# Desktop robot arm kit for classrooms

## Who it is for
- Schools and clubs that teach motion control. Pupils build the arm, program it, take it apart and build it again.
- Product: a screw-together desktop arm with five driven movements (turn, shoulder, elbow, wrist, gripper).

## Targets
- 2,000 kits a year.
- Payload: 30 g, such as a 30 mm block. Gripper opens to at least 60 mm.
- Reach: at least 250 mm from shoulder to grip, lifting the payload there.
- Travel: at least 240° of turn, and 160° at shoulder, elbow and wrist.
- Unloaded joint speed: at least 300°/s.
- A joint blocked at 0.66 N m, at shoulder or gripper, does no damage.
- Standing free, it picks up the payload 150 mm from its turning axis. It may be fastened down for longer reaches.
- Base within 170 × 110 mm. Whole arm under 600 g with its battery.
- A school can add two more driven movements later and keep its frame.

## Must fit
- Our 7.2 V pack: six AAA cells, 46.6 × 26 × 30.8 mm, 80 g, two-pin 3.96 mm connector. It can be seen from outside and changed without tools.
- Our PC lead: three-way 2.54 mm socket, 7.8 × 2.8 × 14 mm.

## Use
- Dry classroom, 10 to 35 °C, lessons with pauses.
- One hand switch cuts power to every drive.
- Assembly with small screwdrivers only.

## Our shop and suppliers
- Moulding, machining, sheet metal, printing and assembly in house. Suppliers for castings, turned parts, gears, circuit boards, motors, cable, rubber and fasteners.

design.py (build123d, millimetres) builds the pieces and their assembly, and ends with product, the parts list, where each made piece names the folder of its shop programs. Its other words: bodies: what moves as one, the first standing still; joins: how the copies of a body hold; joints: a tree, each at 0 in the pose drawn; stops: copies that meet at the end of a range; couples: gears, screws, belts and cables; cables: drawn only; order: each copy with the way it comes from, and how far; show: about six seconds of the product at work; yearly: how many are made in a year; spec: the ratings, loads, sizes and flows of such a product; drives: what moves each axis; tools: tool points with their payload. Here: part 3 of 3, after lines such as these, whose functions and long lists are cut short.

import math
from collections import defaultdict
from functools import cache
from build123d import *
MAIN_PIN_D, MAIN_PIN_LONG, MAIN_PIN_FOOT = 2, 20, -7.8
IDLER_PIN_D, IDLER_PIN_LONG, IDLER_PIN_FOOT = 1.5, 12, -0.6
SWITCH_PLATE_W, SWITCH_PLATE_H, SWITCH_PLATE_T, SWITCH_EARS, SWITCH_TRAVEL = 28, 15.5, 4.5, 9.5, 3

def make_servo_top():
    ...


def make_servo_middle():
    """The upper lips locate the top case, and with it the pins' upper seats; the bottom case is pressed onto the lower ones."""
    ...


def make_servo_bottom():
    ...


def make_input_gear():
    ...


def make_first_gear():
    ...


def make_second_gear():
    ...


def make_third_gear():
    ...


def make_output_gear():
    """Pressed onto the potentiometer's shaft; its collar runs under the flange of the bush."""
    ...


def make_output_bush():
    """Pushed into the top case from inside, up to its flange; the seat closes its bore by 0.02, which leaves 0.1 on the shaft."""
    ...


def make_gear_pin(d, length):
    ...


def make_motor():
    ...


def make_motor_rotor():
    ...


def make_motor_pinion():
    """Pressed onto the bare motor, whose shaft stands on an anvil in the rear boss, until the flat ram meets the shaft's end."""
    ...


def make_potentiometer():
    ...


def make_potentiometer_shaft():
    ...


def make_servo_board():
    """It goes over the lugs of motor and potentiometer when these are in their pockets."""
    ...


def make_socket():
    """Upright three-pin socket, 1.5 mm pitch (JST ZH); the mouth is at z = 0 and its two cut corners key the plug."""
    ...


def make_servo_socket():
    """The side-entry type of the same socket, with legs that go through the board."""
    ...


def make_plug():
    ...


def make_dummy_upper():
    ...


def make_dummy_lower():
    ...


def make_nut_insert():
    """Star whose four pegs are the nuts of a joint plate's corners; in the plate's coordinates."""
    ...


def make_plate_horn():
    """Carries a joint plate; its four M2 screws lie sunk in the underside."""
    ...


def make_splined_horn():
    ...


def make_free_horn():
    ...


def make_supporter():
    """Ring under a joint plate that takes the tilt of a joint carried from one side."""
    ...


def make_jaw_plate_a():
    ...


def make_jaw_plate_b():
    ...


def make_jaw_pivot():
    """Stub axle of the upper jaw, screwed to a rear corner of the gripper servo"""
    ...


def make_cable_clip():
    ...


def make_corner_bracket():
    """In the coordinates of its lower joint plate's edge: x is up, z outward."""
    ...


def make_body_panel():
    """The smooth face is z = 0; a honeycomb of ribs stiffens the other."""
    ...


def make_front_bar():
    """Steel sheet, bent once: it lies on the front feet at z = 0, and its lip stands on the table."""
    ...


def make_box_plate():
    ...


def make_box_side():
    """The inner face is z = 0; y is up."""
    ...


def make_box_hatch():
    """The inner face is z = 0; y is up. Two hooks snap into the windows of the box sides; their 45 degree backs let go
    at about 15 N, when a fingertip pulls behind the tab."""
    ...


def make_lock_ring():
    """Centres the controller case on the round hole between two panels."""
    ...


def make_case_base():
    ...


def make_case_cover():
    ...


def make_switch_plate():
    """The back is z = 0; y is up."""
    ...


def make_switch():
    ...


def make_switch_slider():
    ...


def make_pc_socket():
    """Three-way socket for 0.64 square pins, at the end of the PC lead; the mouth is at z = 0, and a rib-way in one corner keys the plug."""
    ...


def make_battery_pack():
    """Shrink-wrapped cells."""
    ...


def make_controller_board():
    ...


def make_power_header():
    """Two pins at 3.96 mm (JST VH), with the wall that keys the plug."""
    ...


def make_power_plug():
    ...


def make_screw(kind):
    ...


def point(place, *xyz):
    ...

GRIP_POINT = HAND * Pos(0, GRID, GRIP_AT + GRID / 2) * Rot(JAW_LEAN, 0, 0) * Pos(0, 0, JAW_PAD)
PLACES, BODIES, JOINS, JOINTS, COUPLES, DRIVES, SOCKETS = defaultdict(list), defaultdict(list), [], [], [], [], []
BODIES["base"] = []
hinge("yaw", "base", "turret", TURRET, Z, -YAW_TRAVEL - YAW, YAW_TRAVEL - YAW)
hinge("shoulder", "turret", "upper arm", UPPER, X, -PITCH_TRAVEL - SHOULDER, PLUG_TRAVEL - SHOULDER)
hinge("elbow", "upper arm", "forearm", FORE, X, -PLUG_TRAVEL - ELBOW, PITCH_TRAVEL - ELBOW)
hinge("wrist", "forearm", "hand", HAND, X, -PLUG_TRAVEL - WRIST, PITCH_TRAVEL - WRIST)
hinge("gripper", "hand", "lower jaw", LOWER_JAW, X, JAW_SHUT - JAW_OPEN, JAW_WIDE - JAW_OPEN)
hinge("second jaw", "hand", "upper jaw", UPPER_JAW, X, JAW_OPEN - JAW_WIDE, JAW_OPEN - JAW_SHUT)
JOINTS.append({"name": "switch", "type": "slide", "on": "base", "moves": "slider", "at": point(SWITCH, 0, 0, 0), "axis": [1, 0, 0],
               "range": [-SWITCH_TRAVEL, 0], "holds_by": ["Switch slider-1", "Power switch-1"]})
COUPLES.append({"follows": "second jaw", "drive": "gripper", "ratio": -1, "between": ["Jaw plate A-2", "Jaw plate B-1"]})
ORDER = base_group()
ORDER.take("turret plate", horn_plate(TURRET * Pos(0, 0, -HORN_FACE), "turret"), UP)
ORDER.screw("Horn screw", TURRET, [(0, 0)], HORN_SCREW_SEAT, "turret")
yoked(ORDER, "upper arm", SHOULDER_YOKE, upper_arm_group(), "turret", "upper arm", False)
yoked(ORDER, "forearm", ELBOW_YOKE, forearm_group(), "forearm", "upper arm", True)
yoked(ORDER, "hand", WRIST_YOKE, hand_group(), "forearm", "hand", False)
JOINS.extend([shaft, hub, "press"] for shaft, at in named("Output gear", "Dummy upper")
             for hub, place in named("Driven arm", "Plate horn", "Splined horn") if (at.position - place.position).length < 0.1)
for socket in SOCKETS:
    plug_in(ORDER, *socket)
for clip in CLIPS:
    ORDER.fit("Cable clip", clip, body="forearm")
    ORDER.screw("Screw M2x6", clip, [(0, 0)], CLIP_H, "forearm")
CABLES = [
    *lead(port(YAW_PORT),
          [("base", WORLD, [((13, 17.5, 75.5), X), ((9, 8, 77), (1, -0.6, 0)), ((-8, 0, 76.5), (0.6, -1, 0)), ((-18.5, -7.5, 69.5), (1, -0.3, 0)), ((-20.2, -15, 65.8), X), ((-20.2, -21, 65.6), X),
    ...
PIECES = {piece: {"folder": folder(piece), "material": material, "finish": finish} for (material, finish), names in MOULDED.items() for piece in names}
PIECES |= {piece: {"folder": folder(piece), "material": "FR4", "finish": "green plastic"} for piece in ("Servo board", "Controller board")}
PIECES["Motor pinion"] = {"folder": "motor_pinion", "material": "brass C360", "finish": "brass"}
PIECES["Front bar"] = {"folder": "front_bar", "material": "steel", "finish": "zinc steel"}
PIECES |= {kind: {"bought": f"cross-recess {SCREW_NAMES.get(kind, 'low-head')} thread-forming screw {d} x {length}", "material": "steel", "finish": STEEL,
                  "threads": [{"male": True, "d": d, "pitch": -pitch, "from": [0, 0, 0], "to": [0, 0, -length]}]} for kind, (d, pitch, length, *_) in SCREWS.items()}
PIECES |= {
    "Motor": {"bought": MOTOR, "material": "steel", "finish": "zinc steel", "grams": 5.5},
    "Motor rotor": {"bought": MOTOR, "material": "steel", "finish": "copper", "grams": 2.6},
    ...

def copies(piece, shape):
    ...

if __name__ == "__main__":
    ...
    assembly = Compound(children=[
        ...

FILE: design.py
        *copies("Supporter", make_supporter()),  # Supporter
        *copies("Plate horn", make_plate_horn()),  # Plate horn
        *copies("Splined horn", make_splined_horn()),  # Splined horn
        *copies("Free horn", make_free_horn()),  # Free horn
        *copies("Jaw plate A", make_jaw_plate_a()),  # Jaw plate A
        *copies("Jaw plate B", make_jaw_plate_b()),  # Jaw plate B
        *copies("Corner bracket", make_corner_bracket()),  # Corner bracket
        *copies("Dummy upper", make_dummy_upper()),  # Dummy upper
        *copies("Dummy lower", make_dummy_lower()),  # Dummy lower
        *copies("Servo top", make_servo_top()),  # Servo top
        *copies("Servo middle", make_servo_middle()),  # Servo middle
        *copies("Servo bottom", make_servo_bottom()),  # Servo bottom
        *copies("Output gear", make_output_gear()),  # Output gear
        *copies("Third gear", make_third_gear()),  # Third gear
        *copies("Nut insert", make_nut_insert()),  # Nut insert
        *copies("Cable clip", make_cable_clip()),  # Cable clip
        *copies("Jaw pivot", make_jaw_pivot()),  # Jaw pivot
        *copies("First gear", make_first_gear()),  # First gear
        *copies("Input gear", make_input_gear()),  # Input gear
        *copies("Output bush", make_output_bush()),  # Output bush
        *copies("Second gear", make_second_gear()),  # Second gear
        *copies("Body panel", make_body_panel()),  # Body panel
        *copies("Case base", make_case_base()),  # Case base
        *copies("Case cover", make_case_cover()),  # Case cover
        *copies("Switch plate", make_switch_plate()),  # Switch plate
        *copies("Box plate", make_box_plate()),  # Box plate
        *copies("Box side", make_box_side()),  # Box side
        *copies("Box hatch", make_box_hatch()),  # Box hatch
        *copies("Lock ring", make_lock_ring()),  # Lock ring
        *copies("Servo board", make_servo_board()),  # Servo board
        *copies("Controller board", make_controller_board()),  # Controller board
        *copies("Motor pinion", make_motor_pinion()),  # Motor pinion
        *copies("Front bar", make_front_bar()),  # Front bar
        *copies("Screw M2x4", make_screw("Screw M2x4")),  # Screw M2x4
        *copies("Screw M2x5", make_screw("Screw M2x5")),  # Screw M2x5
        *copies("Screw M2x6", make_screw("Screw M2x6")),  # Screw M2x6
        *copies("Screw M2x8", make_screw("Screw M2x8")),  # Screw M2x8
        *copies("Screw M2x10", make_screw("Screw M2x10")),  # Screw M2x10
        *copies("Screw M2x12", make_screw("Screw M2x12")),  # Screw M2x12
        *copies("Case screw", make_screw("Case screw")),  # Case screw
        *copies("Edge screw", make_screw("Edge screw")),  # Edge screw
        *copies("Pivot screw", make_screw("Pivot screw")),  # Pivot screw
        *copies("Hub screw", make_screw("Hub screw")),  # Hub screw
        *copies("Horn screw", make_screw("Horn screw")),  # Horn screw
        *copies("Motor", make_motor()),  # Motor
        *copies("Motor rotor", make_motor_rotor()),  # Motor rotor
        *copies("Potentiometer", make_potentiometer()),  # Potentiometer
        *copies("Potentiometer shaft", make_potentiometer_shaft()),  # Potentiometer shaft
        *copies("Main pin", make_gear_pin(MAIN_PIN_D, MAIN_PIN_LONG)),  # Main pin
        *copies("Idler pin", make_gear_pin(IDLER_PIN_D, IDLER_PIN_LONG)),  # Idler pin
        *copies("Lead socket", make_socket()),  # Lead socket
        *copies("Servo socket", make_servo_socket()),  # Servo socket
        *copies("Lead plug", make_plug()),  # Lead plug
        *copies("Power header", make_power_header()),  # Power header
        *copies("Power plug", make_power_plug()),  # Power plug
        *copies("Power switch", make_switch()),  # Power switch
        *copies("Switch slider", make_switch_slider()),  # Switch slider
        *copies("PC socket", make_pc_socket()),  # PC socket
        *copies("Battery pack", make_battery_pack()),  # Battery pack
    ])

product = {
    "name": "Five-servo desktop arm with geared gripper",
    "yearly": 2000,
    "pieces": PIECES,
    "bodies": dict(BODIES),
    "joins": JOINS,
    "joints": JOINTS,
    "couples": COUPLES,
    "drives": DRIVES,
    "stops": [{"joint": "switch", "at": at, "between": ["Switch slider-1", "Power switch-1"]} for at in (-SWITCH_TRAVEL, 0)],
    "tools": [{"on": "Hand frame left-1", "at": point(GRIP_POINT, 0, 0, 0), "payload_kg": 0.03}],
    "cables": CABLES,
    "order": list(ORDER),
    # With the payload beyond about 160 mm to the side, or stretched out level, it can tip unless the feet are screwed down through their spare holes.
    "show": [{"move": {"gripper": 25, "shoulder": 3.5, "elbow": 7.3, "wrist": 12}, "seconds": 1.1},
             {"move": {"gripper": -26}, "seconds": 0.7},
             {"move": {"shoulder": -36, "elbow": -35, "wrist": 10}, "seconds": 1.1},
             {"move": {"yaw": 70, "wrist": -25}, "seconds": 0.8},
             {"move": {"shoulder": 3.5, "elbow": 7.3, "wrist": 12}, "seconds": 1.3},
             {"move": {"gripper": 20}, "seconds": 0.5},
             {"move": {"yaw": 0, "shoulder": 0, "elbow": 0, "wrist": 0, "gripper": 0}, "seconds": 1.2}],
    "spec": {"grams": 545, "volts": 7.2,
             "loads": [{"joint": joint, "newton_metres": 0.66} for joint in ("shoulder", "gripper")]},
}
